**Product**
Camera-guided robotic lawn mower for private gardens. It works without a boundary wire.

**Who needs it and why**
- The buyer is a garden-tool brand that sells through DIY chains, which review their range every year.
- It needs steady deliveries and few returns. Owners must be able to change blades at home.

**Volume and maker**
- 60,000 a year.
- The maker has its own plastics, assembly and test shops. Regional suppliers cover machining, sheet metal, casting, forging, extrusion, rubber, springs, fasteners, cut sheet, coatings, motors, batteries and electronics.

**Use**
- Lawns up to 400 m², mown within a day.
- Cutting width at least 200 mm.
- Cutting height set by hand without tools, from 35 mm or lower to 70 mm or higher.
- Slopes up to 40%.
- 18 V system, 60 W mean draw, 65 minutes per charge, recharged within 2 hours.

**Limits**
- At most 700 mm long, 450 mm wide and 310 mm high.
- At most 12.5 kg.

**Charging station (already tooled)**
- Supplies 21 V, 3 A.
- Two sprung fingers, each 12 mm tall, press inward with 10 N on the mower's two sides. They lie 243 mm above the ground, 97 mm behind its foremost point, and need contacts 185 mm apart.
- The mower parks within ±25 mm fore and aft.

**Loads**
- 400 N rearward on the nose, 100 mm above the ground.
- 200 N down on the stop control.
- 2.5 N·m on the height control at its end stops.
- 6 N·m at each driven wheel.

**Environment and safety**
- Outdoors all season, hosed clean: IPX6.
- IEC 60335-2-107. Blades stop within 2 seconds of a stop, lift or tilt, and the mower senses obstacles that it touches.

---

Places are given as x forward from the tail, y to the left and z up from the lawn, in mm.

**1. What the slope and the knocks ask**
- I plan for 11 kg. On a 40% slope, with a tenth of the weight as rolling drag, the wheels must push 108 N × (0.371 + 0.093) = 50 N.
- I put about two thirds of the weight on the driven wheels, an estimate to be weighed. The nose then carries 36 N. All of it on one front wheel, times three for a kerb, is 110 N.
- If the cutter catches a root, both wheels at 6 N·m push with 2 × 6 / 0.112 = 107 N.

**2. Turn on the spot: two driven wheels behind, two casters ahead**
- A steered front axle with this 320 mm wheelbase and 30° of lock turns about a point 554 mm from the rear axle's middle. The body then sweeps a circle of about 1.7 m. Two separately driven wheels turn it within about 0.9 m.
- The wheels are 224 across at x 152, and the casters swivel at x 490, y ±112. A caster's sweep passes the blade guard by about 41 mm.

**3. A light blade that gives way**
- A rigid steel bar, 220 × 40 × 2, holds about 16 J at 2,250 rpm and passes it on in one blow. Instead, three blades of 2.5 g swing on a disc. Each holds about 0.6 J and folds back.
- The tips run at radius 110 and 26 m/s. They stay 90 mm inside the mower's sides, which keeps feet away but leaves a strip along walls.
- The guard's rim reaches 9 mm below the blades. In front, over a width of about 170 mm, it ends above them, so that grass arrives standing.

**4. Change the height without opening the seal**
- Guide posts lose. A lift at the blade tips, 110 mm off the axis, jams any guide shorter than 2 × 0.3 × 110 = 66 mm. With 50 mm of travel that makes 116 mm, and there are 95 mm between floor and lid.
- Two 100 mm links form a parallelogram instead. They swing 14.5° each way and shift the deck by only 3.2 mm. Their fixed pivots lie ahead of the disc, so an obstacle pulls on the links. In the lower half of the range that pull lifts the deck; in the upper half it presses the deck down onto its cam.
- The 107 N push at the guard's foot, 155 mm below the upper pins, loads the lower pin with 107 × 155 / 28 = 590 N. At the highest setting the slanted links and the cam's push raise that to about 670 N. Steel pins of 6 mm carry it: 335 N on each end, 8 mm from the middle of the cup's lug, bends them at 126 MPa, and even soft C10C yields only near 200.
- The motor's cup rests a finger on a helical cam under the knob. Over 300° there are eleven clicks, 5 mm apart. The finger isn't held down, so the deck floats over bumps.
- A folded rubber bellows joins the cup to the floor. Opening it should take about 2 N of the deck's 11 N, still to be tested.

**5. One sealed tub**
- Separate boxes for battery, boards and motors would each need sealed cable exits. One tub and lid hold nearly all of them; gaskets seal the vision board's hood to the lid and the keypad's well to the top panel.
- The tub is deep behind, for battery and wheel motors, and shallow over cutter and casters. A 3 mm cord lies in a 2.3 mm groove, squeezed by 23% under 18 screws.
- Lip seals close the wheel shafts, spindle and knob. A membrane vent evens out the pressure.

**6. Geared wheel drives**
- The slope takes 50 / 2 × 0.112 = 2.8 N·m per wheel. A 25 W motor through 100:1 planetary gears gives 3 N·m continuously and 6 at peak. At 35 rpm the mower does 0.41 m/s. A direct motor of this size gives about 0.045 N·m.
- A spring-applied brake, 30 across and 13 long, sits on each motor's inner end. Through the gears its 0.05 N·m becomes 5 N·m at the wheel, below their peak of 6. The two add about 100 g and, held open, take about 2 W of the 60.
- The 12 mm shaft runs in two 6001 bearings, with the tread's middle 17 mm beyond the outer one's middle. At 6 N·m its 9 mm clip groove sees 42 MPa in shear.

**7. Casters that feel a lift**
- Each caster hangs on a bent 7.94 mm rod that slides in two 608 bearings. When the nose is lifted it drops 10 mm and takes its magnet away from a Hall switch.
- A fork would need a second leg; one rod bears the 110 N at 76 MPa; 304 steel yields above 200.

**8. Touch and stop**
- The front skirt floats 14 mm on four pegs in V-ended windows, so a push from the side moves it up to 5 mm aside and as far back. Two springs hold it with 10 N and reach 58 N. They absorb 0.48 J of the mower's 0.92 J at full speed; the pegs take the rest.
- If only two pegs share 400 N, each bends at the tub's floor, 6.75 mm above the middle of the skirt's ledge, with 200 × 6.75 / 51 = 26 MPa.
- A straight plunger under the 80 mm stop cap would need over 2 × 0.3 × 40 = 24 mm of guide. Panel and lid leave 16 mm. The cap is therefore a rocker that sinks 6 mm and lands on two ribs of the lid.
- Both controls move magnets away from switches inside the seal, so a broken lead also stops the mower.

**9. Cameras, heat and dock**
- A 360° camera sits under the dome. A fisheye camera and a LiDAR look through the undercut brow, which shades their pane. All three stand on one die-cast aluminium hood, which also spreads the vision module's 4 W.
- Each charging contact is a 4 mm bar with 58 mm of straight length, against the ±25 mm parking error.

**10. Processes for 60,000 a year**
- Injection moulding: ASA for most outer covers, PP for the rear skirt and caster wheels, PP-GF30 for tub, cup and guard, PC-ABS for the lid, PA6-GF30 for drive wheels, links and disc, acetal for the cam. Walls are mostly 2 to 3.5 mm, with draft, and hooks are formed through windows. The TPE tyres are moulded onto the wheels.
- Stamping: bracket, battery strap and blades. Cold heading: link pins, rain pins and blade screws.
- Bending: caster stems and contacts. Turning: wheel shafts, collars and disc hub.
- Compression moulding: bellows and lid seal. Die cutting: foam, film and pane.

**Bought parts**
- Gearmotors with brakes, blade motor, 18 V 4 Ah pack, cameras, LiDAR, vision module and speaker.
- Bearings, lip seals, O-rings, magnets, screws and clips.

**Cables**
- Leads run in moulded forks. The blade motor's leads have a loop for 50 mm of travel.
- Camera leads pass the hood in split grommets. One sealed M12 socket takes the charging and rain leads through the lid.

**Assembly**
1. Fit caster bearings, stems and caps to the tub, then the wheel drives from the sides.
2. Fit detent, cam, deck and bellows.
3. Fit Hall boards, speaker and drive board.
4. Lay the cord, plug in the lid's leads with the lid held up, lower it on two pilots and screw it down.
5. Fit shell, sensor hood, knob, stop button and top panel.
6. Fit skirts, disc hub, guard, disc and blades.
7. Fit battery, caster wheels, drive wheels and hub caps.

**Service**
- Each blade comes off with one screw from below, and the battery cover with four.
- Except for the rear skirt, whose four screws also clamp the tub's cord seal, the outer covers come off without disturbing it. Lifting the top panel does uncover the keypad's cable hole in the lid, and taking off the sensor hood opens the tub too.

**Check against the brief**
- Size: met, 600 × 400 × 276 mm of 700 × 450 × 310. Mass: 11 kg planned of 12.5, to be weighed with the sprung covers.
- Cutting width: met, 220 mm across the blade tips for 200 asked, though the guard's rim first bends the outer 25 mm or so on each side. If tests show ragged grass there, the guard's mouth must widen. Height: met, 30 to 80 mm nominal for 35 to 70. Pin play of 0.65 mm over 28 mm lets the deck hang 1.3° nose-down, so the front tips, 154 mm ahead of the cam's finger, cut about 3.6 mm lower.
- 400 m² a day: met by calculation. With a fifth of overlap, one charge covers 0.41 × 0.22 × 0.8 × 3,900 = 280 m², so two charges do.
- 40% slope: torque isn't shown. Straight uphill takes 2.8 of 3 N·m, too close while mass and drag are estimates. Both must be measured, and a stronger gearmotor fitted if they come out higher. On a slanting climb the nose pulls downhill and one wheel needs about 3.2 N·m, above its continuous rating; to be tested. The controller therefore climbs steep ground straight, so that only turns exceed 3 N·m. Grip on wet grass is to be tested; wheels that slip need deeper lugs or more weight. Shorted windings and gear drag alone could let a parked mower creep. Parked aslant, one wheel holds up to 0.6 of the slope's pull, 108 × 0.371 × 0.6 × 0.112 = 2.7 N·m; its brake holds 5.
- 65 minutes: to be tested. The 60 W mean uses 65 of 72 Wh, and the charging diode keeps the pack slightly short of full; if that costs the 65 minutes, a transistor must replace it. At full pace it would be missed in steady heavy grass, where the blade's shaft alone takes 59 W. There the controller slows the mower until the draw is back at 60 W, which costs area per charge.
- Recharge: 4 Ah at 3 A takes 80 minutes plus the taper; to be tested.
- Station: met, contacts 185 mm apart at z 243, 97 mm behind the nose, with 58 mm of straight bar for 50 mm of parking error.
- 400 N on the nose: pegs met, 26 MPa, or about 52 at their sharp roots, of the 80 or so that PP-GF30 bears; skirt to be tested. 200 N on the stop: to be tested.
- 2.5 N·m on the knob: the end stop sees about 24 MPa in bending, but the knob's flat 39 MPa on average and about 58 at its edge, above the 45 or so at which ASA yields: missed as drawn. Cam and knob need a second flat, which halves it, and then a test.
- 6 N·m at a wheel: met, 42 MPa in the shaft of about 120 for 303 steel, and about 52 MPa at the hub's flats of about 100 for damp PA6-GF30. The groove's corner can triple the 20 MPa of a steady climb, to 60.
- Blade change at home: met, one screw each.
- Touch: met at the nose, where the switches open within 6 of the 14 mm, at 10 + 48 × 6 / 14 = 31 N. At the front flanks the travel suffices, but how hard a push it takes is to be tested. A square push there moves the skirt 5 mm aside and so 5 mm back: each magnet, which starts 3 mm behind its sensor, is then √(8² + 5²) = 9.4 mm off, and the switches are sure to open from 9 mm, which is 6 mm straight back. Windows that gave only 3 mm would leave it √(6² + 3²) = 6.7 mm off. The tyres' outer lugs end 3 mm short of the tread's edge, so the skirt's ends pass about 2.7 mm beside them; knocked askew, they may brush the tyres, and must then be trimmed. At the tail and above the skirt no switch senses a touch. There the controller takes a jolt, or more wheel current than the slope explains, as one: 20 N against the mower adds 20 / 2 × 0.112 = 1.1 N·m to the 0.6 N·m that each wheel needs on the flat. Tests must show how light a push it notices.
- IPX6, the two-second blade stop and the rest of the safety standard: to be tested. The chassis is rigid, so one caster can hang on uneven ground. A lift at one side is therefore told apart by the controller's inertial sensor, not by a switch alone. A lift at the tail alone is missed: it drops no caster, so just the tilt sensing notices it. Shell and rear skirt, where hands take hold, must therefore ride up on springs and take magnets away from Hall switches. To be worked out are the gaps that this costs round the top panel, and holders of the rear skirt's own, since its screws clamp the tub's seal.
- 60,000 a year: the processes suit it; cost, and second sources for steady deliveries, aren't worked out. Few returns: not shown until gears, seals and bearings pass a life test.
- No boundary wire: cameras and LiDAR are built in; whether they keep the mower on the lawn is to be tested.

The model that follows doesn't have the sprung shell and rear skirt or the knob's second flat yet. Its release waits until they are worked out, built in and tested, and until the brakes, the sensing of touches, and the controller's straight climbs and slower pace in heavy grass are tested too.

design.py (build123d, millimetres) builds the pieces and their assembly, and ends with product, the parts list, where each made piece names the folder of its shop programs. Its other words: bodies: what moves as one, the first standing still; joins: how the copies of a body hold; joints: a tree, each at 0 in the pose drawn; stops: copies that meet at the end of a range; loops: pins that close a linkage; couples: gears, screws, belts and cables; followers: pushed along until they touch; rolls: how it runs on the floor; springs: their two ends; cables: drawn only; order: each copy with the way it comes from, and how far; show: about six seconds of the product at work; along: threaded on before the wire is fixed; slings: cloth or cord fast to two bodies; yearly: how many are made in a year; spec: the ratings, loads, sizes and flows of such a product; drives: what moves each axis; tools: tool points with their payload. Part 1 of 4:

FILE: design.py
"""Camera-guided robotic lawn mower. x runs forward from the tail, y to the left, z up from the lawn."""

import math
from functools import cache

from build123d import *


def tan(degrees):
    return math.tan(math.radians(degrees))


def polar(r, degrees, x=0, y=0):
    return x + r * math.cos(math.radians(degrees)), y + r * math.sin(math.radians(degrees))


def around(r, count, first=0, x=0, y=0):
    return [polar(r, first + 360 * k / count, x, y) for k in range(count)]


def both(*places):
    """Each place on the left, and its twin on the right."""
    return [(x, side * y, *rest) for x, y, *rest in places for side in SIDES]


CUT = Mode.SUBTRACT
SIDES = (1, -1)
SKIN, WALL = 3.2, 3.5  # covers, chassis
WALL_ROUND, ROOT_ROUND = 1.5, 0.8  # inside corners between walls, and at the roots of ribs and bosses
SHUT_OFF = 3.2  # the lean of edges along which a mould's halves shut

# Drive wheels; a wheel's own z runs outward along the axle from the mower's middle
AXLE_X, WHEEL_R, ROOT_R = 152, 112, 102
TREAD_IN, TREAD_OUT, TEETH = 144, 190, 40
RIM_R, WEB_OUT, HUB_IN = 99, 180, 164
CAP_R, CAP_FOOT, CAP_OUT, CAP_WALL = 89, 187.5, 200, 2.2
SCOOP_R, SCOOP_OFFSET, SCOOP_DEPTH, RIDGE_PITCH = 81, 12.5, 4, 3
HOOK_R, HOOK_BARB = 85.6, 0.9

# Shell: plan of its lower edge (x, half width, lean of the wall); roof (x, height at the opening, crown, fall of the shoulder)
SHELL_FOOT, SHELL_TOP = 133, 256
SHELL_PLAN = [(-30, 134, 5), (0, 146, 7), (45, 162, 11), (100, 177, 15), (170, 188, 16), (280, 192, 16), (400, 190, 15), (480, 184, 13), (528, 176, 11), (556, 159, 10), (570, 126, 10), (577, 65, 10), (579, 0, 10)]
ROOF = [(-20, 256, 0, 0.14), (140, 256, 0, 0.17), (220, 256, 0, 0.33), (300, 254, 0, 0.53), (352, 247, 0, 0.67), (405, 236, 1, 0.78), (459, 221, 2, 0.99),
        (495, 206, 4, 1.13), (515, 195, 6, 0.98), (536, 179, 8, 0.66), (555, 159, 10, 0.3), (570, 139, 12, 0.15), (590, 108, 14, 0.1)]
RAIL_Y, SHOULDER_Y, OPENING_X, SHELL_RIM = 119, 130, 523, 2.6
ARCH_R, TAIL_Z, TAIL_R, ARCH_TAB = 127, 164, 11, (154, 137, 226.5)
FLARE = [(-6, 22, 1.5), (20, 20, 3), (50, 13, 8), (90, 8.5, 10), (130, 10, 7), (170, 14, 2)]  # round the arch: angle, width, how proud
OPENING = [(-50, RAIL_Y, 0), (OPENING_X, RAIL_Y, 18)]

# Top panel: its ledge beside the white rails (x, z), and the raised middle that ends in the brow
PANEL_TOP, BAND_Z, BROW_X, BROW_Z, BROW_SLANT = 254, 234, 547, 241, 29
LEDGE = [(-10, 250), (130, 250), (250, 250), (307, 248.5), (352, 243.5), (405, 234), (459, 220), (495, 205), (520, 192), (560, 166)]
HUMP = [(-40, 108, 6), (380, 82, 400), (600, 82, 6)]
PANEL_TAIL = [(0.5, 150), (6, 228), (60, 275)]
CONSOLE, CONSOLE_DEPTH = (278, 0, 194, 76), 0.8  # the sunk field with knob, rain pins and keys: middle, length, width
KNOB_X, KNOB_D, KNOB_TOP, GRIP, GRIP_ANGLE = 229, 46, 262, (38, 11), 25
STOP_X, STOP_SIZE, STOP_TOP, STOP_RAKE = 404, (41, 80), 261, (7, 4)
DOME_X, COLLAR_D, COLLAR_TOP, COLLAR_CHAMFER, DOME_D, DOME_TOP = 473, 53, 263.5, 3, 46, 276
RAIN_PINS = [(287, 7), (287, -7)]
CONTACT_X, CONTACT_Z, CONTACT_SPAN, CONTACT_D = 503, 243, 70, 4
CONTACT_PLATE = [(-50, 0, 2), (-43, -8.5, 3), (38, -8.5, 2), (42.8, -3, 1), (42.8, 3, 1), (38, 8.5, 2), (-43, 8.5, 3)]  # the pointed foot of a contact's holder
VISOR_T, WINDOW = 2.5, (136, 28)

# Front skirt: x and half width at the foot, then at the crease with its height, then at the top
SKIRT_FOOT, SKIRT_TOP = 56, 131
SKIRT = [(250, 200, 250, 198, 99, 250, 189.5), (329, 200, 329, 198, 99, 329, 189.5), (352, 200, 352, 198.6, 85, 352, 189.4),
         (430, 197.5, 430, 196, 85, 428, 186), (500, 191, 498, 189.5, 85, 490, 180), (545, 181, 542, 179.5, 85, 527, 173), (574, 162, 571, 160, 85, 553, 157),
         (590, 127, 587, 126, 88, 567, 125), (598, 66, 593, 65, 104, 574, 65), (600, 0, 594.5, 0, 109, 576, 0)]
TAIL_SKIRT_Y = 139

# Casters; a caster's own origin lies on the lawn under its stem
CASTER_X, CASTER_Y, TRAIL, CASTER_R, CASTER_W, CASTER_HOOKS = 490, 112, 18, 45, 40, range(0, 360, 90)  # swivel axes
STEM_D, STEM_BEND, STEM_TOP, CASTER_DROP = 7.94, 12, 160, 10  # cold-drawn 5/16 inch rod, which slides in 608 bearings
STEM_PATH = [(-TRAIL, 14, CASTER_R), (-TRAIL, -34, CASTER_R), (-4, -31, 86), (0, 0, 110), (0, 0, STEM_TOP)]
STEM_ENDS, STEM_TAP = [(STEM_PATH[-1], (0, 0, -1)), (STEM_PATH[0], (0, -1, 0))], 10

# Standard parts
BOSS, PILOT, CLEAR = 8, 3.1, 4.4  # for 3.9 mm screws in plastics
SMALL_BOSS, SMALL_PILOT, SMALL_CLEAR = 6, 2.3, 3.2  # for 2.9 mm screws
B608, B6001, SEAT_PRESS = (8, 22, 7), (12, 28, 8), 0.08  # ISO 15 ball bearings: bore, outside, width; each is also held between shoulders
BUMP_MAGNET, STOP_MAGNET, LIFT_MAGNET = (8, 3), (5, 2), (4.3, 10, 3)
FENDER_WASHER, CROSS_PIN = (3.2, 12, 1), 3  # ISO 8752 spring pin
BOARD_T, GROMMET_HOLE, VENT_HOLE, FOAM = 1.6, 10, 8, 1.3  # FOAM: the gap that a 2 mm gasket is squeezed into

# Tub and lid: left halves of their plans (x, y, corner radius), heights and screws
TUB_TAIL, TUB_FLANGE, PAN_Z, PAN_NOSE, FLOOR_Z, FLANGE_Z, SEAM_Z, LID_TOP = 44, 5, 70, 215, 136, 173.5, 178, 238
PAN_HOLLOW = (3, 5)  # behind the blade guard: gap at the floor, and the wall's lean, which leaves room for the links' swing and the pins' play
TUB = [(TUB_TAIL, 112, 20), (262, 112, 20), (292, 134, 20), (510, 134, 20)]
LID = [(22, 139, 42), (266, 139, 20), (290, 162, 20), (360, 162, 20), (400, 153, 20), (472, 153, 20), (505, 141, 25), (526, 116, 25)]
LID_DOME = [(52, 104, 18), (262, 104, 20), (335, 68, 20), (426, 68, 12)]
SEAL_D, SEAL_OUT, SEAL_DEPTH = 3, 1, 2.3
LID_SCREWS = both((78, 121), (228, 121), (310, 143), (378, 143), (440, 143), (517, 92), (517, 32))
TAIL_SCREWS = both((TUB_TAIL - 9, 30), (TUB_TAIL - 9, 86))
LID_PILOTS, LID_PILOT = both((246, 121)), (6, 22)  # they enter the tub before the cam's shaft meets the lid
PILOT_SLOT = 2  # the left pilot's hole is round; the right one's is this much longer across the mower, for the two mouldings' shrinkage
SHELL_POSTS = both((100, 127, 238), (204, 127, 238), (335, 150, 218), (466, 144, 187))
PANEL_POSTS, PANEL_RIBS = both((68, 86), (270, 76), (408, 56)), (110, 165)
WELL_FOOT, WELL_FLOOR, WELL_PLUG = 245, 247.5, (9, 2.6)  # the panel is screwed on from above, outside the seal
PANEL_SOCKET, VENT, ANTENNA = (385, 96), (208, -60), (386, 0, 15, 40)  # the socket joins the panel's charging and rain leads to the tub
SPEAKER_X, SPEAKER_D, SPEAKER_EAR, SPEAKER_SCREWS = 448, 40, 149, both((448, 26))

# Wheel drives, along the axle
MOTOR_END, GEARBOX_IN, GEARBOX_OUT, PAD_Y, BARREL_END, OUTER_BEARING = 16, 66, 114, 122, 162, 146
BRAKE_D, BRAKE_END = 30, 3  # the parking brake on a motor's inner end; it passes the drive board's middle tower
PAD_IN, PAD_BORE, AXLE_FLANGE, AXLE_SCREW_R, GEARBOX_SCREW_R, RATIO = 106.5, 60.4, 3.5, 40, 26, 100
SHAFT_D, SHAFT_FLATS, SHAFT_IN, SHAFT_END, SHAFT_COLLAR, AXLE_SEAL = 12, 10, 101, 195, 16, 30
CARRIER_PLAY = 0.1  # off the shaft's flats, so that they enter the gearbox's 10 mm drive at every tolerance
CLIP_Y, NUT_SQUEEZE = GEARBOX_OUT - 0.3, 0.2  # the shaft's end float; the hub gives this much before the washer seats on steel

# Caster bearings and caps
CASTER_BEARING, SNAP_R, SPACER = 7, 21, (10, 0.8)
TOWER_FOOT, TOWER_TOP, CASTER_CAP_TOP, COLLAR, COLLAR_BORE = 122, 150, 169.5, (12, 6), 8  # the collars slip on, and are pinned
STEM_PINS = [((0, 0, TOWER_FOOT - COLLAR[1] / 2), (0, 1, 0)), ((-TRAIL, -CASTER_BEARING - B608[2] - COLLAR[1] / 2, CASTER_R), (1, 0, 0))]
CAP_EARS, KEEPER, KEEPER_WASHER = [polar(17.5, 185), polar(17.5, 355)], (0, -14.5), (3.2, 9, 0.8)  # a screw's washer keeps the lower bearing in

# Cutting deck, drawn at its highest
DISC_X, CUT_Z, CUT_TRAVEL, CUT_R, DISC_R, PIVOT_R = 300, 80, 50, 110, 95, 83
BLADE, BLADE_HOLE, BLADE_BEVEL, BLADE_SHOULDER = (35, 18, 0.6), 5.9, 20, (5.6, 1.2)
BLADE_HEAD, BLADE_THREAD, BLADE_RELIEF, BLADE_SOCKET = 2.6, 6, (3, 1.1), (3, 1.8)
HUB_FOOT, HUB_FLANGE, HUB_TOP, HUB_R, HUB_SCREW_R, HUB_BORE = 86, (89, 96), 102, 15, 10.5, (8.04, 3.02)
SET_SCREW_Z = sum(HUB_FLANGE) / 2
GUARD_R, GUARD_FOOT, GUARD_TOP, GUARD_MOUTH = 116, 71, 99.5, 68
CUP_FOOT, CUP_R, MOTOR_SCREW_R, MOTOR_D, MOTOR_LENGTH = 101.5, 32, 21, 55, 60
MOUNT_SCREWS = around(MOTOR_SCREW_R, 2, 90)  # two M3 keep the motor in its cup while the guard and its four M4 are off
MOTOR_RING, PILOT_RING = (48, 1.5), (26, 1.5)  # ISO 3601 O-rings under the motor's face, outside and inside its screws
LINK, LINK_Y, LINK_W, PIN_D, CUP_PINS = 100, 36.3, 8, 6, (198, 226)
PIN_GRIP, PIN_GROOVE = 2 * (LINK_Y + LINK_W + 0.3), (5, 0.75)
SWING = math.degrees(math.asin(CUT_TRAVEL / 2 / LINK))
PIVOT_X, PIVOTS = DISC_X + LINK * math.cos(math.radians(SWING)), [z - CUT_TRAVEL / 2 for z in CUP_PINS]
BRACKET_Z, BRACKET_T, BRACKET_L, BRACKET_SCREWS = 150, 2, 48, both((-17, 26), (17, 26))
RING_SCREW_R, RING_FOOT, RIB_RING_R, RIB_FOOT = 66, FLOOR_Z - 4.2, 95.5, 114
RING_SCREWS = around(RING_SCREW_R, 8, 22.5)
BELLOWS_R, BELLOWS_WALL, FOLDS, BELLOWS_FLANGES = (37, 54.5), 1, 4, ((56, 60.5), (27, 32.5))  # 182 mm of wall: 2 N of the deck's 11 N open it by the full travel

# Height cam and detent
CLICKS, KNOB_TURN, CAM_BASE, CAM_R, RAMP_R, FINGER_Z = 11, 300, 154, 33, 26.8, 218
CAM_SHOULDER, CAM_JOURNAL, CAM_TOP, CAM_SHAFT_D, CAM_JOURNAL_D, CAM_END_D, CAM_FLAT = 231, 242.5, 250, 22, 16, 14, 5.5
KNOB_FOOT, CAM_FLOAT, CAM_SEAL, CAM_SEAL_Z = 248.2, 0.5, (CAM_JOURNAL_D, 24, 4), 236.5
CAM_KEEPERS, CAM_KEEPER_Z = both(polar(CAM_R + 3.4, 140, KNOB_X)), CAM_BASE + WALL + 0.2  # two washers hold the cam's base down against the detent
DETENT_R, DETENT_BALL, DIMPLE_D, DETENT_FLOOR = 24.5, 6, 4.4, 129
DETENT_Z = CAM_BASE - math.sqrt(DETENT_BALL ** 2 - DIMPLE_D ** 2) / 2

# Coil springs: wire, outside, free length, fitted length, active coils
DETENT_SPRING, BUMP_SPRING, STOP_SPRING = (0.8, 5.8, 23.5, 20.9, 9), (1, 9, 39, 36, 10), (0.6, 8, 29, 20.8, 8)

# Bumper. It floats on four pegs, each in the V of a window: a push on a flank slides it back as well as aside
BUMP_TRAVEL, BUMP_FLOAT, HANGER_WASHER = 14, 5, (4.3, 25, 1.2)
SKIRT_ROOM = [(200, 104, 0), (370, 104, 10), (400, 153, 10), (472, 153, 40), (522, 128, 14), (522, 89, 8), (466, 89, 6)]
HANGERS, HANGER_FOOT, HANGER_PEG = both((311, 119), (496, 64)), SKIRT_TOP - WALL - 0.1, 7.9
BUMP_SPRING_X, BUMP_SPRING_YS, TROUGH_FLOOR, SKIRT_SPRUE = 472, (22, -22), 124.5, (543, 0)
SKIRT_RIBS, GUSSET_YS = [(296, 200), (340, 200), (384, 199)], (-84, -44, 0, 44, 84)  # the gussets lead a knock on the nose to the hangers
SKIRT_BRACE = [(SKIRT_RIBS[1][0], 157), (473, 157), (530, 128.5)]  # a rib round the caster's opening

# Stop button: a rocker. Its cap sinks 6 mm, and its two tails lift their magnets 7 mm off the Hall switches
STOP_PIVOT, STOP_SWING, STOP_TAIL, STOP_ARM_Y, STOP_ARM_T = (335, 243), 5, 252, 46, 2.8
STOP_FLANGE, STOP_SPRING_YS, TRUNNION_D, TRUNNION_END = (246.5, 248.5), (15, -15), 4, 52
STOP_MAGNETS, STOP_MAGNET_Z, STOP_KEEPERS = both((STOP_TAIL, STOP_ARM_Y)), LID_TOP + 0.2, both((STOP_PIVOT[0], TRUNNION_END + 3.4))
CRADLE_TOP = STOP_PIVOT[1] + TRUNNION_D / 2 + 0.1

# Hall switches close by 22.7 mT and open by 6.7 at worst; each stops the mower when its magnet leaves. They see: bump 30 at rest, under 6.7 from 6 mm of 14;
# stop 38 at rest, under 6.7 from 60% of the stroke; lift 30 on the lawn, 4.7 lifted
HALL_BOARD, HALL_REACH, HALL_PLUG = (7.75, 0, 24.5, 14), 16, (9, -4)  # about its screw; the sensor lies HALL_REACH along it
BUMP_MAGNETS, BUMP_MAGNET_TOP, BUMP_HALL_Z, STOP_HALL_Z = both((353, 121)), 135.2, 142.7, LID_TOP - WALL + BOARD_T
BUMP_SENSORS = [(x + 3, y) for x, y in BUMP_MAGNETS]
BUMP_HALLS, STOP_HALLS = [(x, y - math.copysign(HALL_REACH, y)) for x, y in BUMP_SENSORS], [(x, y - HALL_REACH) for x, y in STOP_MAGNETS]

# Battery
PACK_X, PACK, TRAY_Z, BAY, BAY_FLANGE = 87, (60, 110, 46), 56, (68, 142), (81, 187)
TRAY_SCREWS, STRAP_SCREWS, STRAP_Z, STRAP = both((62, 85), (112, 85)), both((PACK_X, 64)), 69, (16, 0.8)
PACK_Z, PACK_SOCKET = TRAY_Z + WALL + 2, (-14, 30)

# Brow: dome collar, rain pins, contacts, window, sensor hood and cameras
COLLAR_SCREW_R, COLLAR_EAR = 35, 245.5
COLLAR_SCREWS = around(COLLAR_SCREW_R, 3, 0, DOME_X)
RAIN_D, RAIN_NECK, RAIN_LENGTH, RAIN_FOOT, WINDOW_DOWN = 3.4, 5, 12, 246, -27
CONTACT_OUT, CONTACT_BEND, CONTACT_IN = 8, 6, 10
GATE_POCKET = (5, 0.9)  # in the panel, for the vestige of the sprue on a contact holder's back
CONTACT_PATH = [(-CONTACT_SPAN / 2, 0, -CONTACT_IN), (-CONTACT_SPAN / 2, 0, CONTACT_OUT), (CONTACT_SPAN / 2, 0, CONTACT_OUT), (CONTACT_SPAN / 2, 0, -CONTACT_IN)]
HOOD, HOOD_FOOT, HOOD_TOP, HOOD_SCREWS = (468, 0, 68, 128), SEAM_Z + WALL + 1.4, 203, both((446, 76), (490, 76))
HOOD_GROMMETS, CAMERA_PLUGS = [(463, 47), (486, 33), (463, -47)], [(463, 28), (486, 14), (463, -28)]  # panorama camera, fisheye camera, LiDAR
PANORAMA_Z, PANORAMA_SCREWS, FISHEYE_SCREWS, LIDAR_SCREWS = 226, both((DOME_X, 33)), both((493, 6)), [(493, -30), (493, -42)]
PANORAMA_FLANGE, DOME_GASKET = COLLAR_EAR - 4.7, (46, 55, 4)
# The fisheye camera and the LiDAR stand square to the pane, sealed to the visor. In the visor's plane: middle and width of each, then (middle, diameter) of their ports
FISHEYE, LIDAR, SENSOR_HEIGHT, SENSOR_DEPTH, PORTS = (0, 30), (-36, 38), 30, 22, [(0, 24), (-27, 13), (-45, 13)]
SENSOR_FACE, SENSOR_EAR, PANE_T = -VISOR_T - FOAM, -8, 1.3
VISOR_SCREWS = [(x, WINDOW_DOWN + side * (SENSOR_HEIGHT / 2 + 4.5)) for x, _ in (FISHEYE, LIDAR) for side in SIDES]

# Boards: middle, length and width; screws and plugs in the mower's x and y
DRIVE_BOARD, DRIVE_BOARD_Z, DRIVE_TOWERS = (129, 0, 126, 180), 150, [*both((87, 84), (184, 84)), (129, 0)]  # it lies face up in the tub
DRIVE_SCREWS = [*DRIVE_TOWERS, (186, 0)]
DRIVE_PLUGS = {"battery": (75, -78), "thermistor": (101, -82), "charger": (75, 78), "left motor": (131, 44), "right motor": (131, -44), "blade motor": (168, -12),
               "left motor Hall": (116, 20), "right motor Hall": (146, -20), "blade motor Hall": (185, 16), "lift": (184, -50), "bump": (184, 50),
               "vision": (120, 72), "rain": (146, 82), "keypad": (166, 82), "stop": (140, -82), "speaker": (165, -82)}
VISION_BOARD, VISION_Z, VISION_SCREWS, MODULE = (468, 0, 56, 116), 187, both((445, 53), (491, 53)), (40, 40, 3)
VISION_PLUG, ANTENNA_PLUG, MODULE_X, THERMAL_PAD = (450, 40), (447, -25), 465, (20, 20)
KEY_BOARD, KEY_Z, KEY_SCREWS, KEY_PLUG = (340, 0, 64, 74), 246.3, both((312.5, 32.5), (367.5, 32.5)), (340, 24)
KEYS, KEY_WINDOW, LAMP_WINDOW, FILM, FILM_T = [(323, y) for y in (-24, -8, 8, 24)], 12, (353, 0, 18, 46), (66, 68), 0.175

# Cable lanes, (y, the lead's diameter), and the x of the forks that hold each lead in its lane
TUB_LANES = {"vision": (72, 3, (225, 295, 400)), "speaker": (-72, 2.6, (225, 295, 400)), "left lift": (80, 2.5, (235, 305, 410)), "right lift": (-80, 2.5, (235, 305, 410)),
             "left bump": (88, 2.5, (245, 285)), "right bump": (-88, 2.5, (245, 285))}
LID_LANES = {"keypad": (68, 3, (225, 170)), "rain": (76, 2.5, (215, 160)), "charger": (84, 3, (205, 130)),
             "left stop": (39, 2.5, (215,)), "left stop, crossed over": (-45, 2.5, (135,)), "right stop": (-53, 2.5, (215, 125))}
TUB_LANE_Z, LID_LANE_Z, BLADE_FORK, RAIN_FORK = 150.5, 226, (218, 56, 161), (238, 50, 244.5)


def whole(half):
    """The corners of a symmetric plan from those of its left half, tail first."""
    return [(x, -y, r) for x, y, r in half] + half[::-1]


def oblong(x, y, length, width, r):
    return [(x + a * length / 2, y + b * width / 2, r) for a, b in ((-1, -1), (1, -1), (1, 1), (-1, 1))]


def outline(corners, grow=0, z=0):
    """A closed wire through corners (x, y, radius) that run anticlockwise, grown outward."""
    points, arcs = [Vector(c[0], c[1], z) for c in corners], []
    for k, p in enumerate(points):
        a, b = (p - points[k - 1]).normalized(), (points[(k + 1) % len(points)] - p).normalized()
        turn = math.atan2(a.cross(b).Z, a.dot(b))
        way, out = math.copysign(1, turn), Vector(a.Y + b.Y, -a.X - b.X).normalized()
        p += out * (grow / math.cos(turn / 2))
        r = max(corners[k][2] + way * grow, 0.3) if len(corners[k]) > 2 and corners[k][2] else 0
        reach = r * abs(math.tan(turn / 2))
        arcs.append((p - a * reach, p - out * (way * r * (1 / math.cos(turn / 2) - 1)), p + b * reach))
    edges = []
    for k, arc in enumerate(arcs):
        edges.append(Edge.make_line(arcs[k - 1][2], arc[0]))
        if (arc[0] - arc[2]).length > 1e-6:
            edges.append(Edge.make_three_point_arc(*arc))
    return Wire(edges)


def plan(corners, grow=0, z=0):
    return Face(outline(corners, grow, z))


def drafted(corners, wide, narrow, grow=0, draft=1):
    """A prism that has the outline at the height wide, and shrinks by its draft toward the height narrow."""
    return Solid.make_loft([outline(corners, grow, wide), outline(corners, grow - abs(narrow - wide) * tan(draft), narrow)], ruled=True)


def pegs(places, wide, narrow, d, draft=0.6):
    """Bosses or holes, d across at the height narrow, and wider by their draft toward the height wide."""
    length, up = abs(narrow - wide), (0, 0, math.copysign(1, narrow - wide))
    planes = [Plane((x, y, wide), z_dir=up) for x, y, *_ in places]
    return [Solid.make_cone(d / 2 + length * tan(draft), d / 2, length, p) if draft else Solid.make_cylinder(d / 2, length, p) for p in planes]


def bores(places, start, end, d):
    return pegs(places, start, end, d, 0)


def pilots(places, mouth, end, d=PILOT):
    """Cored holes for thread-forming screws, d across at the mouth."""
    return pegs(places, mouth, end, d - 2 * abs(end - mouth) * tan(0.55), 0.55)


def sector(r0, r1, a0, a1, root, tip):
    """A drafted piece of a ring, between two angles."""
    steps = [a0 + (a1 - a0) * k / 3 for k in range(4)]
    return drafted([polar(r1, a) for a in steps] + [polar(r0, a) for a in steps[::-1]], root, tip, 0, 0.6)


def rib(a, b, root, tip, thickness=1.6):
    """A drafted rib from a to b, of that thickness at its tip."""
    length, angle = math.dist(a, b), math.degrees(math.atan2(b[1] - a[1], b[0] - a[0]))
    bar = drafted(oblong(length / 2, 0, length, thickness, 0), root, tip, abs(tip - root) * tan(0.6), 0.6)
    return bar.moved(Location((a[0], a[1], 0), angle))


def fork(x, y, d, root, z, angle=0):
    """Two blades that grip a lead of that diameter at the height z."""
    tip, off = z + math.copysign(3, z - root), d / 2 + 0.75
    return [rib(*(polar(4 * way, angle, *polar(side * off, angle + 90, x, y)) for way in (-1, 1)), root, tip, 1.4) for side in SIDES]


def forks(lanes, root, z):
    return [blade for y, d, xs in lanes.values() for x in xs for blade in fork(x, y, d, root, z)]


def sharp_edges(part, way, *heights):
    """A part's sharp outside (way 1) or inside (way -1) edges: those that lie level at one of the heights, or all of them."""
    first, edges = {}, ShapeList()
    for face in part.faces():
        for edge in face.edges():
            other, spot = first.setdefault(edge, face), edge @ 0.5
            level = not heights or any(abs(spot.Z - z) + abs((edge @ 0).Z - z) < 0.01 for z in heights)
            if level and other is not face and way * face.normal_at(spot).cross(other.normal_at(spot)).dot(edge % 0.5) > 0.5:
                edges.append(edge)
    return edges


def inside_corners(part, *heights):
    return sharp_edges(part, -1, *heights)


def section(corners, grow=0):
    """A sketch in the XZ plane, from corners (x, z) or (x, z, radius) that run anticlockwise."""
    return Plane.XZ * plan(corners, grow)


def across(face, half=260):
    """A sketch in the XZ plane, extruded to both sides."""
    return Solid.extrude(face.moved(Location((0, -half, 0))), (0, 2 * half, 0))


def along(rows, x):
    """The other columns of a table at x, on smooth curves that never overshoot its rows."""
    k = min(max(sum(r[0] <= x for r in rows) - 1, 0), len(rows) - 2)
    h, out = rows[k + 1][0] - rows[k][0], []
    t = (x - rows[k][0]) / h
    for c in range(1, len(rows[0])):
        rate = lambda i: (rows[i + 1][c] - rows[i][c]) / (rows[i + 1][0] - rows[i][0])
        rates = [rate(min(max(i, 0), len(rows) - 2)) for i in (k - 1, k, k + 1)]
        p, q = (2 * a * b / (a + b) if a * b > 0 else 0 for a, b in zip(rates, rates[1:]))
        out.append((1 + 2 * t) * (1 - t) ** 2 * rows[k][c] + t * (1 - t) ** 2 * h * p + t * t * (3 - 2 * t) * rows[k + 1][c] + t * t * (t - 1) * h * q)
    return out


def inset(points, depths):
    """Points of a left half that runs from the tail to the nose, each moved inward by its depth."""
    ends = [points[0], *points, (points[-2][0], -points[-2][1])]
    ways = [((Vector(*p) - Vector(*a)).normalized() + (Vector(*b) - Vector(*p)).normalized() if a != p else Vector(*b) - Vector(*p)).normalized() for a, p, b in zip(ends, points, ends[2:])]
    return [(p[0] + w.Y * d, (p[1] - w.X * d) * bool(p[1])) for p, w, d in zip(points, ways, depths)]


def horseshoe(half, stations):
    """Two splines, down the left side to the nose and back; stations gives all such splines the same pace."""
    pace = [sum(map(math.dist, stations[:k], stations[1:k + 1])) for k in range(len(stations))]
    ways = [(Vector(*half[1][:2]) - Vector(*half[0][:2])).normalized(), Vector(0, -1)]
    left = Edge.make_spline([Vector(*p) for p in half], ways, parameters=pace, scale=False)
    return [left, Edge.make_spline([Vector(x, -y, z) for x, y, z in half[::-1]], [Vector(-w.X, w.Y) for w in ways[::-1]], parameters=[pace[-1] - s for s in pace[::-1]], scale=False)]


# ---- Shell, top panel and skirts

def roof_height(x, y):
    top, crown, fall = along(ROOF, x)
    return top + crown * (1 - (y / RAIL_Y) ** 2) - fall * 4 * math.log1p(math.exp((abs(y) - SHOULDER_Y) / 4))


def roof(depth):
    """All that lies that deep or deeper under the shell's rails, shoulders and nose."""
    half, wires = (45, 85, 108, 121, 131, 141, 154, 178, 206), []
    ys = [-y for y in half[::-1]] + [0, *half]
    for x in (-20, 30, 80, 130, 175, 220, 262, 300, 336, 370, 402, 432, 459, 483, 504, 523, 540, 555, 568, 579, 590):
        points = []
        for y in ys:
            z = roof_height(x, y)
            dx, dy = (roof_height(x + 2, y) - roof_height(x - 2, y)) / 4, (roof_height(x, y + 2) - roof_height(x, y - 2)) / 4
            step = depth * math.sqrt(1 + dx * dx + dy * dy) / (1 + dy * dy)
            points.append(Vector(x, y + step * dy, z - step))
        foot = [points[-1], Vector(x, points[-1].Y, 20), Vector(x, points[0].Y, 20), points[0]]
        wires.append(Wire([Edge.make_spline(points, parameters=ys), *(Edge.make_line(a, b) for a, b in zip(foot, foot[1:]))]))
    return Solid.make_loft(wires)


def flanks(depth):
    """The shell's leaning side wall, as a solid."""
    stations, wires = [r[:2] for r in SHELL_PLAN], []
    for z in (SHELL_FOOT - 12, SHELL_TOP + 8):
        half = inset(stations, [depth / math.cos(math.radians(lean)) + (z - SHELL_FOOT) * tan(lean) for *_, lean in SHELL_PLAN])
        side = horseshoe([(x, y, z) for x, y in half], stations)
        wires.append(Wire([*side, Edge.make_line(side[-1] @ 1, side[0] @ 0)]))
    return Solid.make_loft(wires, ruled=True)


def flare(depth):
    """The lip that stands out round the left wheel arch."""
    wires = []
    for angle in range(FLARE[0][0], FLARE[-1][0] + 1, 16):
        width, proud = along(FLARE, angle)
        corners = []
        for r, out in ((-3, proud * (1 + 3 / width)), (width + 1.5 * width / (proud + 1), -1.5), (width - 2, -14), (-3, -14)):
            x, z = polar(ARCH_R + r - depth, angle, AXLE_X, WHEEL_R)
            y, lean = along(SHELL_PLAN, x)
            corners.append((x, y - (z - SHELL_FOOT) * tan(lean) + out - (1 - proud / 30) * depth, z))
        wires.append(Wire.make_polygon(corners))
    return Solid.make_loft(wires)


def shell_tail(depth):
    """All that lies that far or farther ahead of the shell's leaning tail."""
    return across(section([(-2.4, 120), (620, 120), (620, 280), (60, 280), (28, SHELL_TOP + 0.3), (5.2, SHELL_TOP + 0.3, TAIL_R)], -depth))


@cache
def shell_body(depth, shoulder=0):
    """The shell as a solid; shoulder is the radius along which its flanks meet its roof and its tail."""
    lip, body = flare(depth), (flanks(depth) & roof(depth) & shell_tail(depth)).solid()
    if shoulder:
        body = body.fillet(shoulder, [e for e in body.edges() for _, y, z in [e @ 0.5] if abs(y) > RAIL_Y and z > SHELL_FOOT and e.length > 5])
    return body.fuse(lip, lip.mirror(Plane.XZ))


def shell_underside(grow=0):
    """All that lies under the shell's lower edge and in its arches."""
    rear, front = polar(ARCH_R, 160.5, AXLE_X, WHEEL_R), polar(ARCH_R, 9.5, AXLE_X, WHEEL_R)
    with BuildSketch(Plane.XZ) as side:
        Polygon((-60, 60), (660, 60), (660, SHELL_FOOT + grow), (AXLE_X, SHELL_FOOT + grow), (rear[0] + 12, TAIL_Z - 15 + grow), (-60, TAIL_Z + 20 + grow), align=None)
        with Locations((AXLE_X, WHEEL_R)):
            Circle(ARCH_R + grow)
        for spot, r in ((rear, 8), (front, 3)):
            fillet(side.vertices().sort_by_distance((*spot, 0))[0], r - grow)
    return across(side.sketch.face())


def opening(grow=0):
    """The room between the white rails that the top panel fills; it narrows downward."""
    return drafted(whole(OPENING), 270, 140, grow + 14 * tan(0.6), 0.6)


@cache
def under_ledge(depth):
    """All that lies that deep or deeper under the top panel's ledge."""
    line = Edge.make_spline([Vector(x, 0, z - depth * math.hypot(1, along(LEDGE, x + 1)[0] - along(LEDGE, x)[0])) for x in range(-10, 561, 30) for z in along(LEDGE, x)])
    foot = [line @ 1, Vector(560, 0, 100), Vector(-10, 0, 100), line @ 0]
    return across(Face(Wire([line, *(Edge.make_line(a, b) for a, b in zip(foot, foot[1:]))])))


def under_rim(grow=0):
    """All that lies under the rim, the wall that drops from the opening's edge: it is deeper along the tail fins, and nowhere less than a lip."""
    fins, lip = across(section([(-20, 222), (30, 222), (62, 252), (-20, 252)], -grow)), SKIN + 2 - grow
    return under_ledge(3 - grow).cut(fins) & roof(lip) & shell_tail(lip)


def make_shell():
    with BuildPart() as room:
        add(shell_body(SKIN, WALL_ROUND))
        add(drafted(whole(OPENING), SHELL_TOP + 2, 100, SHELL_RIM, 0.6), mode=CUT)
        fillet([e for e in room.edges() for _, y, z in [e @ 0.5] if abs(y) < RAIL_Y + SHELL_RIM and z > 180 and e.length > 10], 1)  # the rim's root
        add(under_rim() & drafted(whole(OPENING), SHELL_TOP + 2, 100, 7, 0.6))
        add([boss for x, y, z in SHELL_POSTS for boss in pegs([(x, y)], SHELL_TOP, z, BOSS)], mode=CUT)
    with BuildPart() as shell:
        add(shell_body(0))
        add(room.part, mode=CUT)
        add([shell_underside(), opening()], mode=CUT)
        add([drafted(oblong(x, y, 12, 2.4, 0), roof_height(x, y) - SKIN / 2, z) for x, y, z in both(ARCH_TAB)])
        add([hole for x, y, z in SHELL_POSTS for hole in pilots([(x, y)], z, min(z + 14, roof_height(x, y) - 4))], mode=CUT)
    return shell.part


def hump(depth):
    """The raised middle of the top panel: a bevelled top edge, an upright band and flanks that spread under the brow."""
    band = [(z, (PANEL_TOP - 1.5 - z) / (PANEL_TOP - 1.5 - BAND_Z) - depth) for z in (BAND_Z - 0.3 * depth, PANEL_TOP - 1.5 - 0.7 * depth)]
    levels = [(180, 36 - 1.2 * depth), *band, (PANEL_TOP - depth, -1.5 - 0.7 * depth)]
    return Solid.make_loft([outline(whole(HUMP), grow, z) for z, grow in levels], ruled=True)


@cache
def panel_body(depth):
    side = section([PANEL_TAIL[0], (BROW_X + 2, 150), (BROW_X - 0.6, 275), PANEL_TAIL[2], (*PANEL_TAIL[1], 10)], -depth)
    return under_ledge(depth).fuse(hump(depth)) & across(side)


def visor_place():
    """The visor's face, from the middle of its top edge: x to the left, y up the slant, z outward."""
    slant = math.radians(BROW_SLANT)
    return Plane((BROW_X, 0, BROW_Z), x_dir=(0, 1, 0), z_dir=(math.cos(slant), 0, -math.sin(slant))).location


def panel_underside(grow=0):
    """All that lies under the tail wall's edge and in the visor's room."""
    back = BROW_X - (VISOR_T + 0.3) / math.cos(math.radians(BROW_SLANT))
    return across(section([(-60, 100), (620, 100), (620, BROW_Z), (back, BROW_Z), (back - (BROW_Z - TAIL_Z) * tan(BROW_SLANT), TAIL_Z), (-60, TAIL_Z)], grow))


def contact_place(side):
    """The outside of the brow's band at the middle of a charging contact: z outward."""
    band = math.atan2(1, PANEL_TOP - 1.5 - BAND_Z)
    y = HUMP[-1][1] + (PANEL_TOP - 1.5 - CONTACT_Z) * math.tan(band)
    return Plane((CONTACT_X, side * y, CONTACT_Z), x_dir=(1, 0, 0), z_dir=(0, side * math.cos(band), math.sin(band))).location


def contact_holes():
    return [Solid.make_cylinder(CONTACT_D / 2 + 0.35, 2 * RAIL_Y, Plane((CONTACT_X + x, -RAIL_Y, CONTACT_Z - 0.07), z_dir=(0, 1, 0))) for x, *_ in CONTACT_PATH[1:3]]


def gate_pockets():
    d, depth = GATE_POCKET
    return [contact_place(side) * pegs([(0, 0)], 1, -depth, d, 15)[0] for side in SIDES]


def make_top_panel():
    floor, ceiling = PANEL_TOP - CONSOLE_DEPTH, PANEL_TOP - SKIN
    stop = oblong(STOP_X + 0.5, 0, STOP_SIZE[0] + 1, STOP_SIZE[1], 6)  # the cap leans forward as it sinks
    with BuildPart() as room:
        add(panel_body(SKIN))
        creases = room.edges().group_by(Axis.Z)[-1].sort_by(Axis.X)
        fillet([creases[0], creases[-1]], WALL_ROUND)  # at the tail's chamfer and behind the brow
    with BuildPart() as panel:
        add(panel_body(0))
        fillet(inside_corners(panel.part).filter_by_position(Axis.Z, 200, PANEL_TOP), ROOT_ROUND)  # where the raised middle leaves the ledge
        add([room.part, panel_underside()], mode=CUT)
        add(opening(-0.5).fuse(drafted(oblong(BROW_X, 0, 100, 2 * RAIL_Y - 18, 0), 198, 270)), mode=Mode.INTERSECT)
        add(drafted(oblong(*CONSOLE, 6), PANEL_TOP + 1, floor, 0.5, 25), mode=CUT)
        add(contact_holes() + gate_pockets(), mode=CUT)
        add(drafted(stop, ceiling + 0.5, STOP_FLANGE[1], 2.6, 0.6))
        add(pegs(PANEL_POSTS, ceiling + 0.5, WELL_FOOT, 13) + pegs(COLLAR_SCREWS, ceiling + 0.5, COLLAR_EAR, SMALL_BOSS) + pegs(RAIN_PINS, ceiling + 0.5, RAIN_FOOT, 7))
        add([rib((x, -70), (x, 70), ceiling + 0.5, ceiling - 7) for x in PANEL_RIBS] + fork(*RAIN_FORK[:2], 2.5, ceiling + 0.5, RAIN_FORK[2], 90))
        add(drafted(stop, STOP_FLANGE[1] - 1, PANEL_TOP + 1, 0.55, 0.6), mode=CUT)
        add(bores(PANEL_POSTS, PANEL_TOP, PANEL_TOP - WELL_PLUG[1], WELL_PLUG[0]) + pegs(PANEL_POSTS, PANEL_TOP - 1, WELL_FLOOR, 8.2) + bores(PANEL_POSTS, WELL_FOOT - 1, WELL_FLOOR + 1, CLEAR), mode=CUT)
        add(pilots(COLLAR_SCREWS, COLLAR_EAR, ceiling + 1.3, SMALL_PILOT), mode=CUT)
        add(bores([(KNOB_X, 0)], 245, 260, KNOB_D + 1) + bores([(DOME_X, 0)], 245, 260, COLLAR_D + 0.6) + bores(RAIN_PINS, 240, 260, RAIN_D - 0.08), mode=CUT)
        add([drafted(oblong(x, y, KEY_WINDOW, KEY_WINDOW, 2), 260, 245, 0, 0) for x, y in KEYS] + [drafted(oblong(*LAMP_WINDOW, 2), 260, 245, 0, 0)], mode=CUT)
        with BuildSketch(Plane.XY.offset(floor)):  # the scale of cutting heights
            with Locations((KNOB_X, 0)), PolarLocations(KNOB_D / 2 + 5, CLICKS, GRIP_ANGLE, KNOB_TURN, endpoint=True):
                Rectangle(5, 1.2)
        extrude(amount=-0.4, mode=CUT)
    return panel.part


def visor_corners():
    """The brow's section in the visor's own plane."""
    down = lambda z: (z - BROW_Z) / math.cos(math.radians(BROW_SLANT))
    y, foot = HUMP[-1][1], 192
    half = [(y + 1 + 35 * (BAND_Z - foot) / (BAND_Z - 180) - 4, down(foot), 3), (y + 1 + 35 * 34 / (BAND_Z - 180), down(BAND_Z - 34), 3), (y + 1, down(BAND_Z), 0), (y + 0.7, -1.6, 0)]
    return half + [(-x, y, r) for x, y, r in half[::-1]]


def make_visor():
    """The pane is bonded all over its recess, so each port is a shut cell, and the web between the LiDAR's two keeps its beam from its receiver."""
    with BuildPart() as visor:
        add([drafted(visor_corners(), -VISOR_T, 0), *pegs(VISOR_SCREWS, 0.5 - VISOR_T, SENSOR_EAR, SMALL_BOSS)])
        add(drafted(oblong(0, WINDOW_DOWN, *WINDOW, 8), 1, -PANE_T, 0.3), mode=CUT)
        add([hole for x, d in PORTS for hole in bores([(x, WINDOW_DOWN)], 0, -VISOR_T, d)] + pilots(VISOR_SCREWS, SENSOR_EAR, -1.4, SMALL_PILOT), mode=CUT)
    return visor.part


def make_lens_gasket():
    left, right = FISHEYE[0] + FISHEYE[1] / 2, LIDAR[0] - LIDAR[1] / 2
    with BuildPart() as gasket:  # 2 mm foam, squeezed by a third
        extrude(plan(oblong((left + right) / 2, 0, left - right, SENSOR_HEIGHT, 3)), 2)
        add([hole for x, d in PORTS for hole in bores([(x, 0)], 0, 2, d)], mode=CUT)
    return gasket.part


def make_sensor_window():
    with BuildPart() as window:
        extrude(plan(oblong(0, 0, *WINDOW, 8)), PANE_T)
    return window.part


def skirt_body(depth, top=SKIRT_TOP, foot=SKIRT_FOOT - 4):
    """The front skirt's two facets as a solid."""
    stations, wires = [r[:2] for r in SKIRT], []
    leans = [math.atan2(math.dist(r[2:4], r[5:7]), SKIRT_TOP - r[4]) for r in SKIRT]
    low = [(x, y, foot) for x, y in inset(stations, [depth] * len(SKIRT))]
    crease = [(x, y, r[4] - depth * math.tan(a / 2)) for (x, y), r, a in zip(inset([r[2:4] for r in SKIRT], [depth] * len(SKIRT)), SKIRT, leans)]
    high = [(x, y, top) for x, y in inset([r[5:7] for r in SKIRT], [depth / math.cos(a) - (SKIRT_TOP - top) * math.tan(a) for a in leans])]
    for ring in (low, crease, high):
        straight = [(x, -y, z) for x, y, z in ring[2::-1]] + ring[:3]
        wires.append(Wire([*(Edge.make_line(a, b) for a, b in zip(straight, straight[1:])), *horseshoe(ring[2:], stations[2:])]))
    return Solid.make_loft(wires, ruled=True)


def skirt_underside(grow=0):
    """All that lies under the front skirt's lower edge."""
    return across(section([(200, 20), (660, 20), (660, SKIRT_FOOT + 5), (505, SKIRT_FOOT), (440, SKIRT_FOOT), (200, SKIRT_FOOT + 5.5)], grow))


def skirt_end(grow=0):
    """All that lies behind the front skirt's stepped ends."""
    return across(section([(200, 40), (256.5, 40), (264.3, 98.5, 4), (277.5, 98.5), (282.5, 140), (200, 140)], grow))


def trough(y):
    """The plan of a bumper spring's bed: wide where the tub's fin floats in it, and narrow where it guides the spring."""
    r, neck = BUMP_SPRING[1] / 2 + 0.6, BUMP_SPRING_X + BUMP_TRAVEL + 0.5
    half = [(BUMP_SPRING_X - 14, r + BUMP_FLOAT), (neck, r + BUMP_FLOAT), (neck + 4, r), (BUMP_SPRING_X + BUMP_SPRING[3], r)]
    return [(x, y - w) for x, w in half] + [(x, y + w) for x, w in half[::-1]]


def hanger_window(x, y):
    """The places that the middle of a hanger's peg can take in the skirt."""
    half = [(BUMP_FLOAT, BUMP_FLOAT), (BUMP_TRAVEL - BUMP_FLOAT, BUMP_FLOAT)]
    return [(x + a, y + b, 0.01) for a, b in [(0, 0), *((a, -b) for a, b in half), (BUMP_TRAVEL, 0), *half[::-1]]]


TROUGHS = [trough(y) for y in BUMP_SPRING_YS]


def make_front_skirt():
    ledge, seat = SKIRT_TOP - WALL, BUMP_MAGNET_TOP - BUMP_MAGNET[1]
    inside = skirt_body(SKIN / 2, ledge + 2)
    gusset = across(section([(476, ledge - 8), (528, ledge - 18), (580, SKIRT_FOOT + 14), (610, SKIRT_FOOT + 14), (610, ledge + 2), (476, ledge + 2)]))
    with BuildPart() as room:
        add(skirt_body(SKIN, ledge, SKIRT_FOOT - 6))
        fillet(room.edges().group_by(Axis.Z)[-1], WALL_ROUND)
    with BuildPart() as skirt:
        add(skirt_body(0))
        add(room.part, mode=CUT)
        add([rib((x, y), (x, y - math.copysign(24, y)), ledge + 1, SKIRT_FOOT + 12, 1.8) & inside for x, y in both(*SKIRT_RIBS)])
        add([rib((478, y), (600, y), ledge + 1, SKIRT_FOOT + 12, 1.4) & inside & gusset for y in GUSSET_YS])
        add(rib(*both((SKIRT_BRACE[-1][0], 200)), ledge + 1, ledge - 15, 1.8) & inside)
        fillet(inside_corners(skirt.part, ledge), ROOT_ROUND)
        add([rib(a, b, ledge + 1, ledge - 12, 1.8) for a, b in zip(both(*SKIRT_BRACE), both(*SKIRT_BRACE[1:]))] + pegs(both(*SKIRT_BRACE[:2]), ledge + 1, ledge - 12.5, 2.6))
        add([rib((x, y), (x, math.copysign(110, y)), ledge + 1, ledge - 10, 1.8) for x, y in both(*((x, y - 20) for x, y in SKIRT_RIBS[:2]))])
        add([skirt_underside(), skirt_end()], mode=CUT)
        add([drafted(t, ledge + 1, TROUGH_FLOOR - 2.4, 2.5) for t in TROUGHS] + pegs(BUMP_MAGNETS, SKIRT_TOP - 1, BUMP_MAGNET_TOP, BUMP_MAGNET[0] + 4.4))
        add(pegs([SKIRT_SPRUE], SKIRT_TOP - 1, BUMP_MAGNET_TOP, 4.6))  # the stub that the sprue is cut from
        add([drafted(t, TROUGH_FLOOR, SKIRT_TOP + 1, 0, -1) for t in TROUGHS], mode=CUT)
        add(bores(BUMP_MAGNETS, BUMP_MAGNET_TOP, seat, BUMP_MAGNET[0] + 0.1) + pegs(BUMP_MAGNETS, ledge - 1, seat - 2.4, BUMP_MAGNET[0] - 1, 1), mode=CUT)  # the tub's floor shuts the magnets in
        add(drafted(whole(SKIRT_ROOM), 110, 140, 0, 0), mode=CUT)
        add([drafted(hanger_window(x, y), SKIRT_TOP + 1, ledge - 1, HANGER_PEG / 2 + 0.06, 0.6) for x, y in HANGERS], mode=CUT)
    return skirt.part


def tail_body(depth):
    """The rear skirt as a solid, open at the top and the front."""
    side = section([(0, 200), (0.8, 117, 14), (90, 77), (90, 200)], -depth)
    return drafted(oblong(40, 0, 140, 2 * TAIL_SKIRT_Y, 0), 205, 60, 0.7 - depth, 0.6) & across(side)


def tail_trim(grow=0):
    """All that lies above and in front of the rear skirt's edge, which leans forward behind the wheels."""
    return across(section([(-40, TAIL_Z + 12.5), (33, TAIL_Z - 12), (38, 181), (TUB_TAIL - 0.3, 181), (TUB_TAIL - 0.3 + (181 - 50) * tan(SHUT_OFF), 50), (140, 50), (140, 230), (-40, 230)], grow))


def make_rear_skirt():
    with BuildPart() as skirt:
        add(tail_body(0))
        add([tail_body(SKIN), tail_trim(), drafted(whole(TUB), SEAM_Z, PAN_Z, 1)], mode=CUT)
        add([tower & tail_body(SKIN / 2) for tower in pegs(TAIL_SCREWS, 80, FLANGE_Z, 13.4)])
        add(pegs(TAIL_SCREWS, 80, FLANGE_Z - 2.5, 8.8), mode=CUT)
        add(bores(TAIL_SCREWS, 160, SEAM_Z, CLEAR), mode=CUT)
    return skirt.part


# ---- Controls and dome

def stop_parting():
    """The line (x, z) through the stop button's tails, trunnions and flange."""
    return [(STOP_TAIL - 40, STOP_MAGNET_Z), (STOP_TAIL + 6, STOP_MAGNET_Z), STOP_PIVOT, (STOP_X - STOP_SIZE[0] / 2 - 2.4, STOP_FLANGE[0]), (STOP_X + 60, STOP_FLANGE[0])]


def stop_underside():
    """All that lies under that line."""
    line = stop_parting()
    return across(section([(line[0][0], 200), (line[-1][0], 200), *line[::-1]]))


def stop_rake(depth):
    """All that lies over the raked rear edge of the cap."""
    (length, height), back = STOP_RAKE, STOP_X - STOP_SIZE[0] / 2
    return across(section([(back - length, STOP_TOP - 2 * height), (back + 2 * length, STOP_TOP + height), (back - length, STOP_TOP + height)], depth))


def make_stop_button():
    shape, roof_z, springs, (foot, ledge) = oblong(STOP_X, 0, *STOP_SIZE, 6), STOP_TOP - 2.2, [(STOP_X, y) for y in STOP_SPRING_YS], STOP_FLANGE
    line, end = stop_parting(), STOP_X + 14
    arm = section([(STOP_TAIL, STOP_MAGNET_Z), line[1], *((x, z - 3) for x, z in line[2:4]), (end, foot - 0.5), (end, foot + 3), *((x, z + 3) for x, z in line[3:0:-1]), (STOP_TAIL, STOP_MAGNET_Z + 3)])
    with BuildPart() as room:
        add(drafted(shape, foot - 1, roof_z, -2.1, 0.6))
        add(stop_rake(2.2), mode=CUT)
        fillet(room.edges().filter_by_position(Axis.Z, ledge + 1, STOP_TOP), 1.1)
    with BuildPart() as cross:  # two ribs under the roof
        add([drafted(shape, roof_z, roof_z + 1, 5), *(rib((STOP_X - side * 16, -38.5), (STOP_X + side * 16, 38.5), roof_z + 0.5, foot + 1, 1.2) for side in SIDES)])
        fillet(inside_corners(cross.part, roof_z), 0.5)
        add(drafted(shape, foot, STOP_TOP, -0.8, 0).cut(stop_rake(1)), mode=Mode.INTERSECT)
    with BuildPart() as button:
        add(drafted(shape, foot + 1, STOP_TOP, 0.1, 0.6))
        fillet(button.edges().group_by(Axis.Z)[-1], 2.5)
        add(stop_rake(0), mode=CUT)
        add([drafted(shape, foot, ledge, 2.4), drafted(oblong(end - 17, 0, 34, 2 * STOP_ARM_Y, 0), foot, ledge)])
        fillet(inside_corners(button.part, ledge), 0.4)  # it clears the panel's guide
        add(room.part, mode=CUT)
        add(cross.part)
        add(pegs(springs, roof_z + 0.5, roof_z - 5, 6.2) + pegs(STOP_MAGNETS, STOP_MAGNET_Z, STOP_MAGNET_Z + 3.8, STOP_MAGNET[0] + 3.4))
        add([Pos(Y=side * STOP_ARM_Y) * across(arm, STOP_ARM_T / 2) for side in SIDES])
        add([Solid.make_cylinder(TRUNNION_D / 2, TRUNNION_END - STOP_ARM_Y, Plane((STOP_PIVOT[0], side * STOP_ARM_Y, STOP_PIVOT[1]), z_dir=(0, side, 0))) for side in SIDES])
        add(pegs(springs, roof_z - 6, roof_z, 3.4) + bores(STOP_MAGNETS, STOP_MAGNET_Z, STOP_MAGNET_Z + STOP_MAGNET[1], STOP_MAGNET[0] + 0.1), mode=CUT)
    return button.part


def flatted(d, flat, z0, z1, draft=0):
    """A round bar with one flat toward -x, which lies that far from the axis at z1."""
    return pegs([(0, 0)], z0, z1, d, draft)[0] & drafted(oblong(d - flat, 0, 2 * d, 2 * d, 0), z1, z0, 0, -draft)

def make_height_knob():
    face, grip, r = PANEL_TOP - CONSOLE_DEPTH, oblong(0, 0, *GRIP, 2.5), KNOB_D / 2
    with BuildPart() as knob:
        add(drafted(grip, face - 1, KNOB_TOP, 0, 1.5))
        fillet(knob.edges().group_by(Axis.Z)[-1], 1)
        revolve(section([(0, face - 2.2), (r - 2.2, face - 2.2), (r - 2.1, KNOB_FOOT), (r + 2.3, KNOB_FOOT), (r + 2.25, KNOB_FOOT + 2), (r, KNOB_FOOT + 2), (r - 0.05, face), (0, face)]), Axis.Z)  # its flange lies under the panel
        add([drafted(oblong(x, 0, 7.2, GRIP[1] - 4.4, 1), face - 3, KNOB_TOP - 2.2, 0, 1.5) for x in (-13.2, 13.2)], mode=CUT)
        add(pegs([(0, 0)], face - 1, CAM_JOURNAL, CAM_END_D + 4.4, 1))
        add([flatted(CAM_END_D + 0.15, CAM_FLAT + 0.08, CAM_JOURNAL, CAM_TOP, 0.7), *pegs([(0, 0)], CAM_JOURNAL, CAM_JOURNAL + 0.6, CAM_END_D + 0.1, 45)], mode=CUT)
        add(drafted(oblong(0.6, 0, 11.6, GRIP[1] - 5, 2.5), CAM_TOP - 1, KNOB_TOP - 2.2, 0, 1.5), mode=CUT)
        add(drafted(oblong(GRIP[0] / 2 - 7, 0, 8, 1.2, 0), KNOB_TOP + 1, KNOB_TOP - 0.4, 0, 0), mode=CUT)  # pointer
    return knob.part


def make_dome_collar():
    r, seat = COLLAR_D / 2, PANEL_TOP - SKIN
    ears = around(COLLAR_SCREW_R, 3)
    with BuildPart() as collar:
        revolve(section([(r - 1.9, COLLAR_EAR - 2), (r + 4.4, COLLAR_EAR - 2), (r + 4.25, seat), (r + 3.3, seat), (r + 3.25, seat - 1.15), (r + 1.05, seat - 1.15), (r + 1, seat), (r + 0.1, seat),
                         (r, COLLAR_TOP - COLLAR_CHAMFER), (r - COLLAR_CHAMFER, COLLAR_TOP), (DOME_D / 2 + 0.1, COLLAR_TOP), (DOME_D / 2 + 0.6, COLLAR_TOP - COLLAR_CHAMFER), (r - 2.1, COLLAR_TOP - COLLAR_CHAMFER)]), Axis.Z)
        revolve(section([(r + 0.2, COLLAR_EAR - 3), (r + 2.5, COLLAR_EAR - 3), (r + 2.3, seat - 3), (r + 0.4, seat - 3)]), Axis.Z, mode=CUT)
        add(pegs(ears, COLLAR_EAR - 2, COLLAR_EAR, 7) + [rib(polar(r + 3, a), polar(COLLAR_SCREW_R, a), COLLAR_EAR - 2, COLLAR_EAR, 6) for a in range(0, 360, 120)])
        add(bores(ears, COLLAR_EAR - 3, COLLAR_EAR + 0.1, SMALL_CLEAR), mode=CUT)
    return collar.part


def make_camera_dome():
    r, rise, foot, t = DOME_D / 2 - 0.1, DOME_TOP - COLLAR_TOP, COLLAR_TOP - COLLAR_CHAMFER, 1.6
    ball = (r * r + rise * rise) / (2 * rise)
    inside = (r - 1.3, DOME_TOP - ball + math.sqrt((ball - t) ** 2 - (r - 1.3) ** 2))
    with BuildPart() as dome:
        with BuildSketch(Plane.XZ):
            with BuildLine():
                RadiusArc((0, DOME_TOP), (r, COLLAR_TOP), ball)
                Polyline((r, COLLAR_TOP), (r + 0.5, foot), (r + 1.3, foot), (r + 1.35, foot - 1.4), (r - 0.8, foot - 1.4), inside)
                RadiusArc(inside, (0, DOME_TOP - t), t - ball)
                Line((0, DOME_TOP - t), (0, DOME_TOP))
            make_face()
        revolve(axis=Axis.Z)
    return dome.part


def make_dome_gasket():
    with BuildPart() as washer:  # 4 mm foam, squeezed by a third between the collar and the camera's flange
        add(ring(*DOME_GASKET))
    return washer.part


def make_keypad_film():
    with BuildPart() as film:
        extrude(plan(oblong(0, 0, *FILM, 4)), FILM_T)
    return film.part


def rain_pin_profile(r=1.5):
    """A head, a knurled neck that keeps it from turning, and an M3 stud of that radius for a ring terminal."""
    return [(0, -RAIN_LENGTH), (r, -RAIN_LENGTH), (r, -RAIN_NECK - 0.3), (RAIN_D / 2, -RAIN_NECK), (RAIN_D / 2, 0), (2.7, 0), (2.7, 1.4), (1.6, 2.6), (0, 2.6)]


def make_rain_pin():
    with BuildPart() as pin:
        revolve(section(rain_pin_profile()), Axis.Z)
    return pin.part


def rod(points, d, radius):
    """Round stock bent through the points."""
    with BuildPart() as bent:
        with BuildLine() as path:
            FilletPolyline(*points, radius=radius)
        with BuildSketch(Plane(points[0], z_dir=Vector(points[1]) - Vector(points[0]))):
            Circle(d / 2)
        sweep(path=path.wire())
    return bent.part


def make_contact_holder():
    """The rim round a charging contact, with two saddles that its bar is drawn onto."""
    with BuildPart() as holder:
        add([drafted(CONTACT_PLATE, 0, 1.5, 0, 15), drafted(oblong(0, 0, CONTACT_SPAN + 14, 10.4, 5), 0, CONTACT_OUT - 0.5, 0, 4)])
        fillet(inside_corners(holder.part), 0.45)
        add(drafted(oblong(0, 0, CONTACT_SPAN + 9.4, 5.8, 2.8), CONTACT_OUT, 1.5, 0, 2), mode=CUT)
        fillet(inside_corners(holder.part), ROOT_ROUND)
        add([rib((x, -3.4), (x, 3.4), 1, CONTACT_OUT - CONTACT_D / 2, 2) for x in (-20, 20)])
        add(bores(CONTACT_PATH[1:3], -1, 2, CONTACT_D + 0.4), mode=CUT)
    return holder.part


def make_charging_contact():
    return rod(CONTACT_PATH, CONTACT_D, CONTACT_BEND)


# ---- Drive wheels

def wheel_hook_sides():
    return drafted(oblong(HOOK_R, 0, 12, 6.6, 0), WEB_OUT - WALL - 1, CAP_OUT, 0, SHUT_OFF)


def wheel_hook_room():
    """The open way from the wheel's back, through a window, to the underside of a hook's barb."""
    return wheel_hook_sides() & across(section([(HOOK_R - 1, HUB_IN), (HOOK_R + 2.5, HUB_IN), (HOOK_R + 2.5, CAP_FOOT - 0.7), (HOOK_R + 1.2, CAP_FOOT + 3.2), (HOOK_R - 1, CAP_FOOT + 3.2)]))
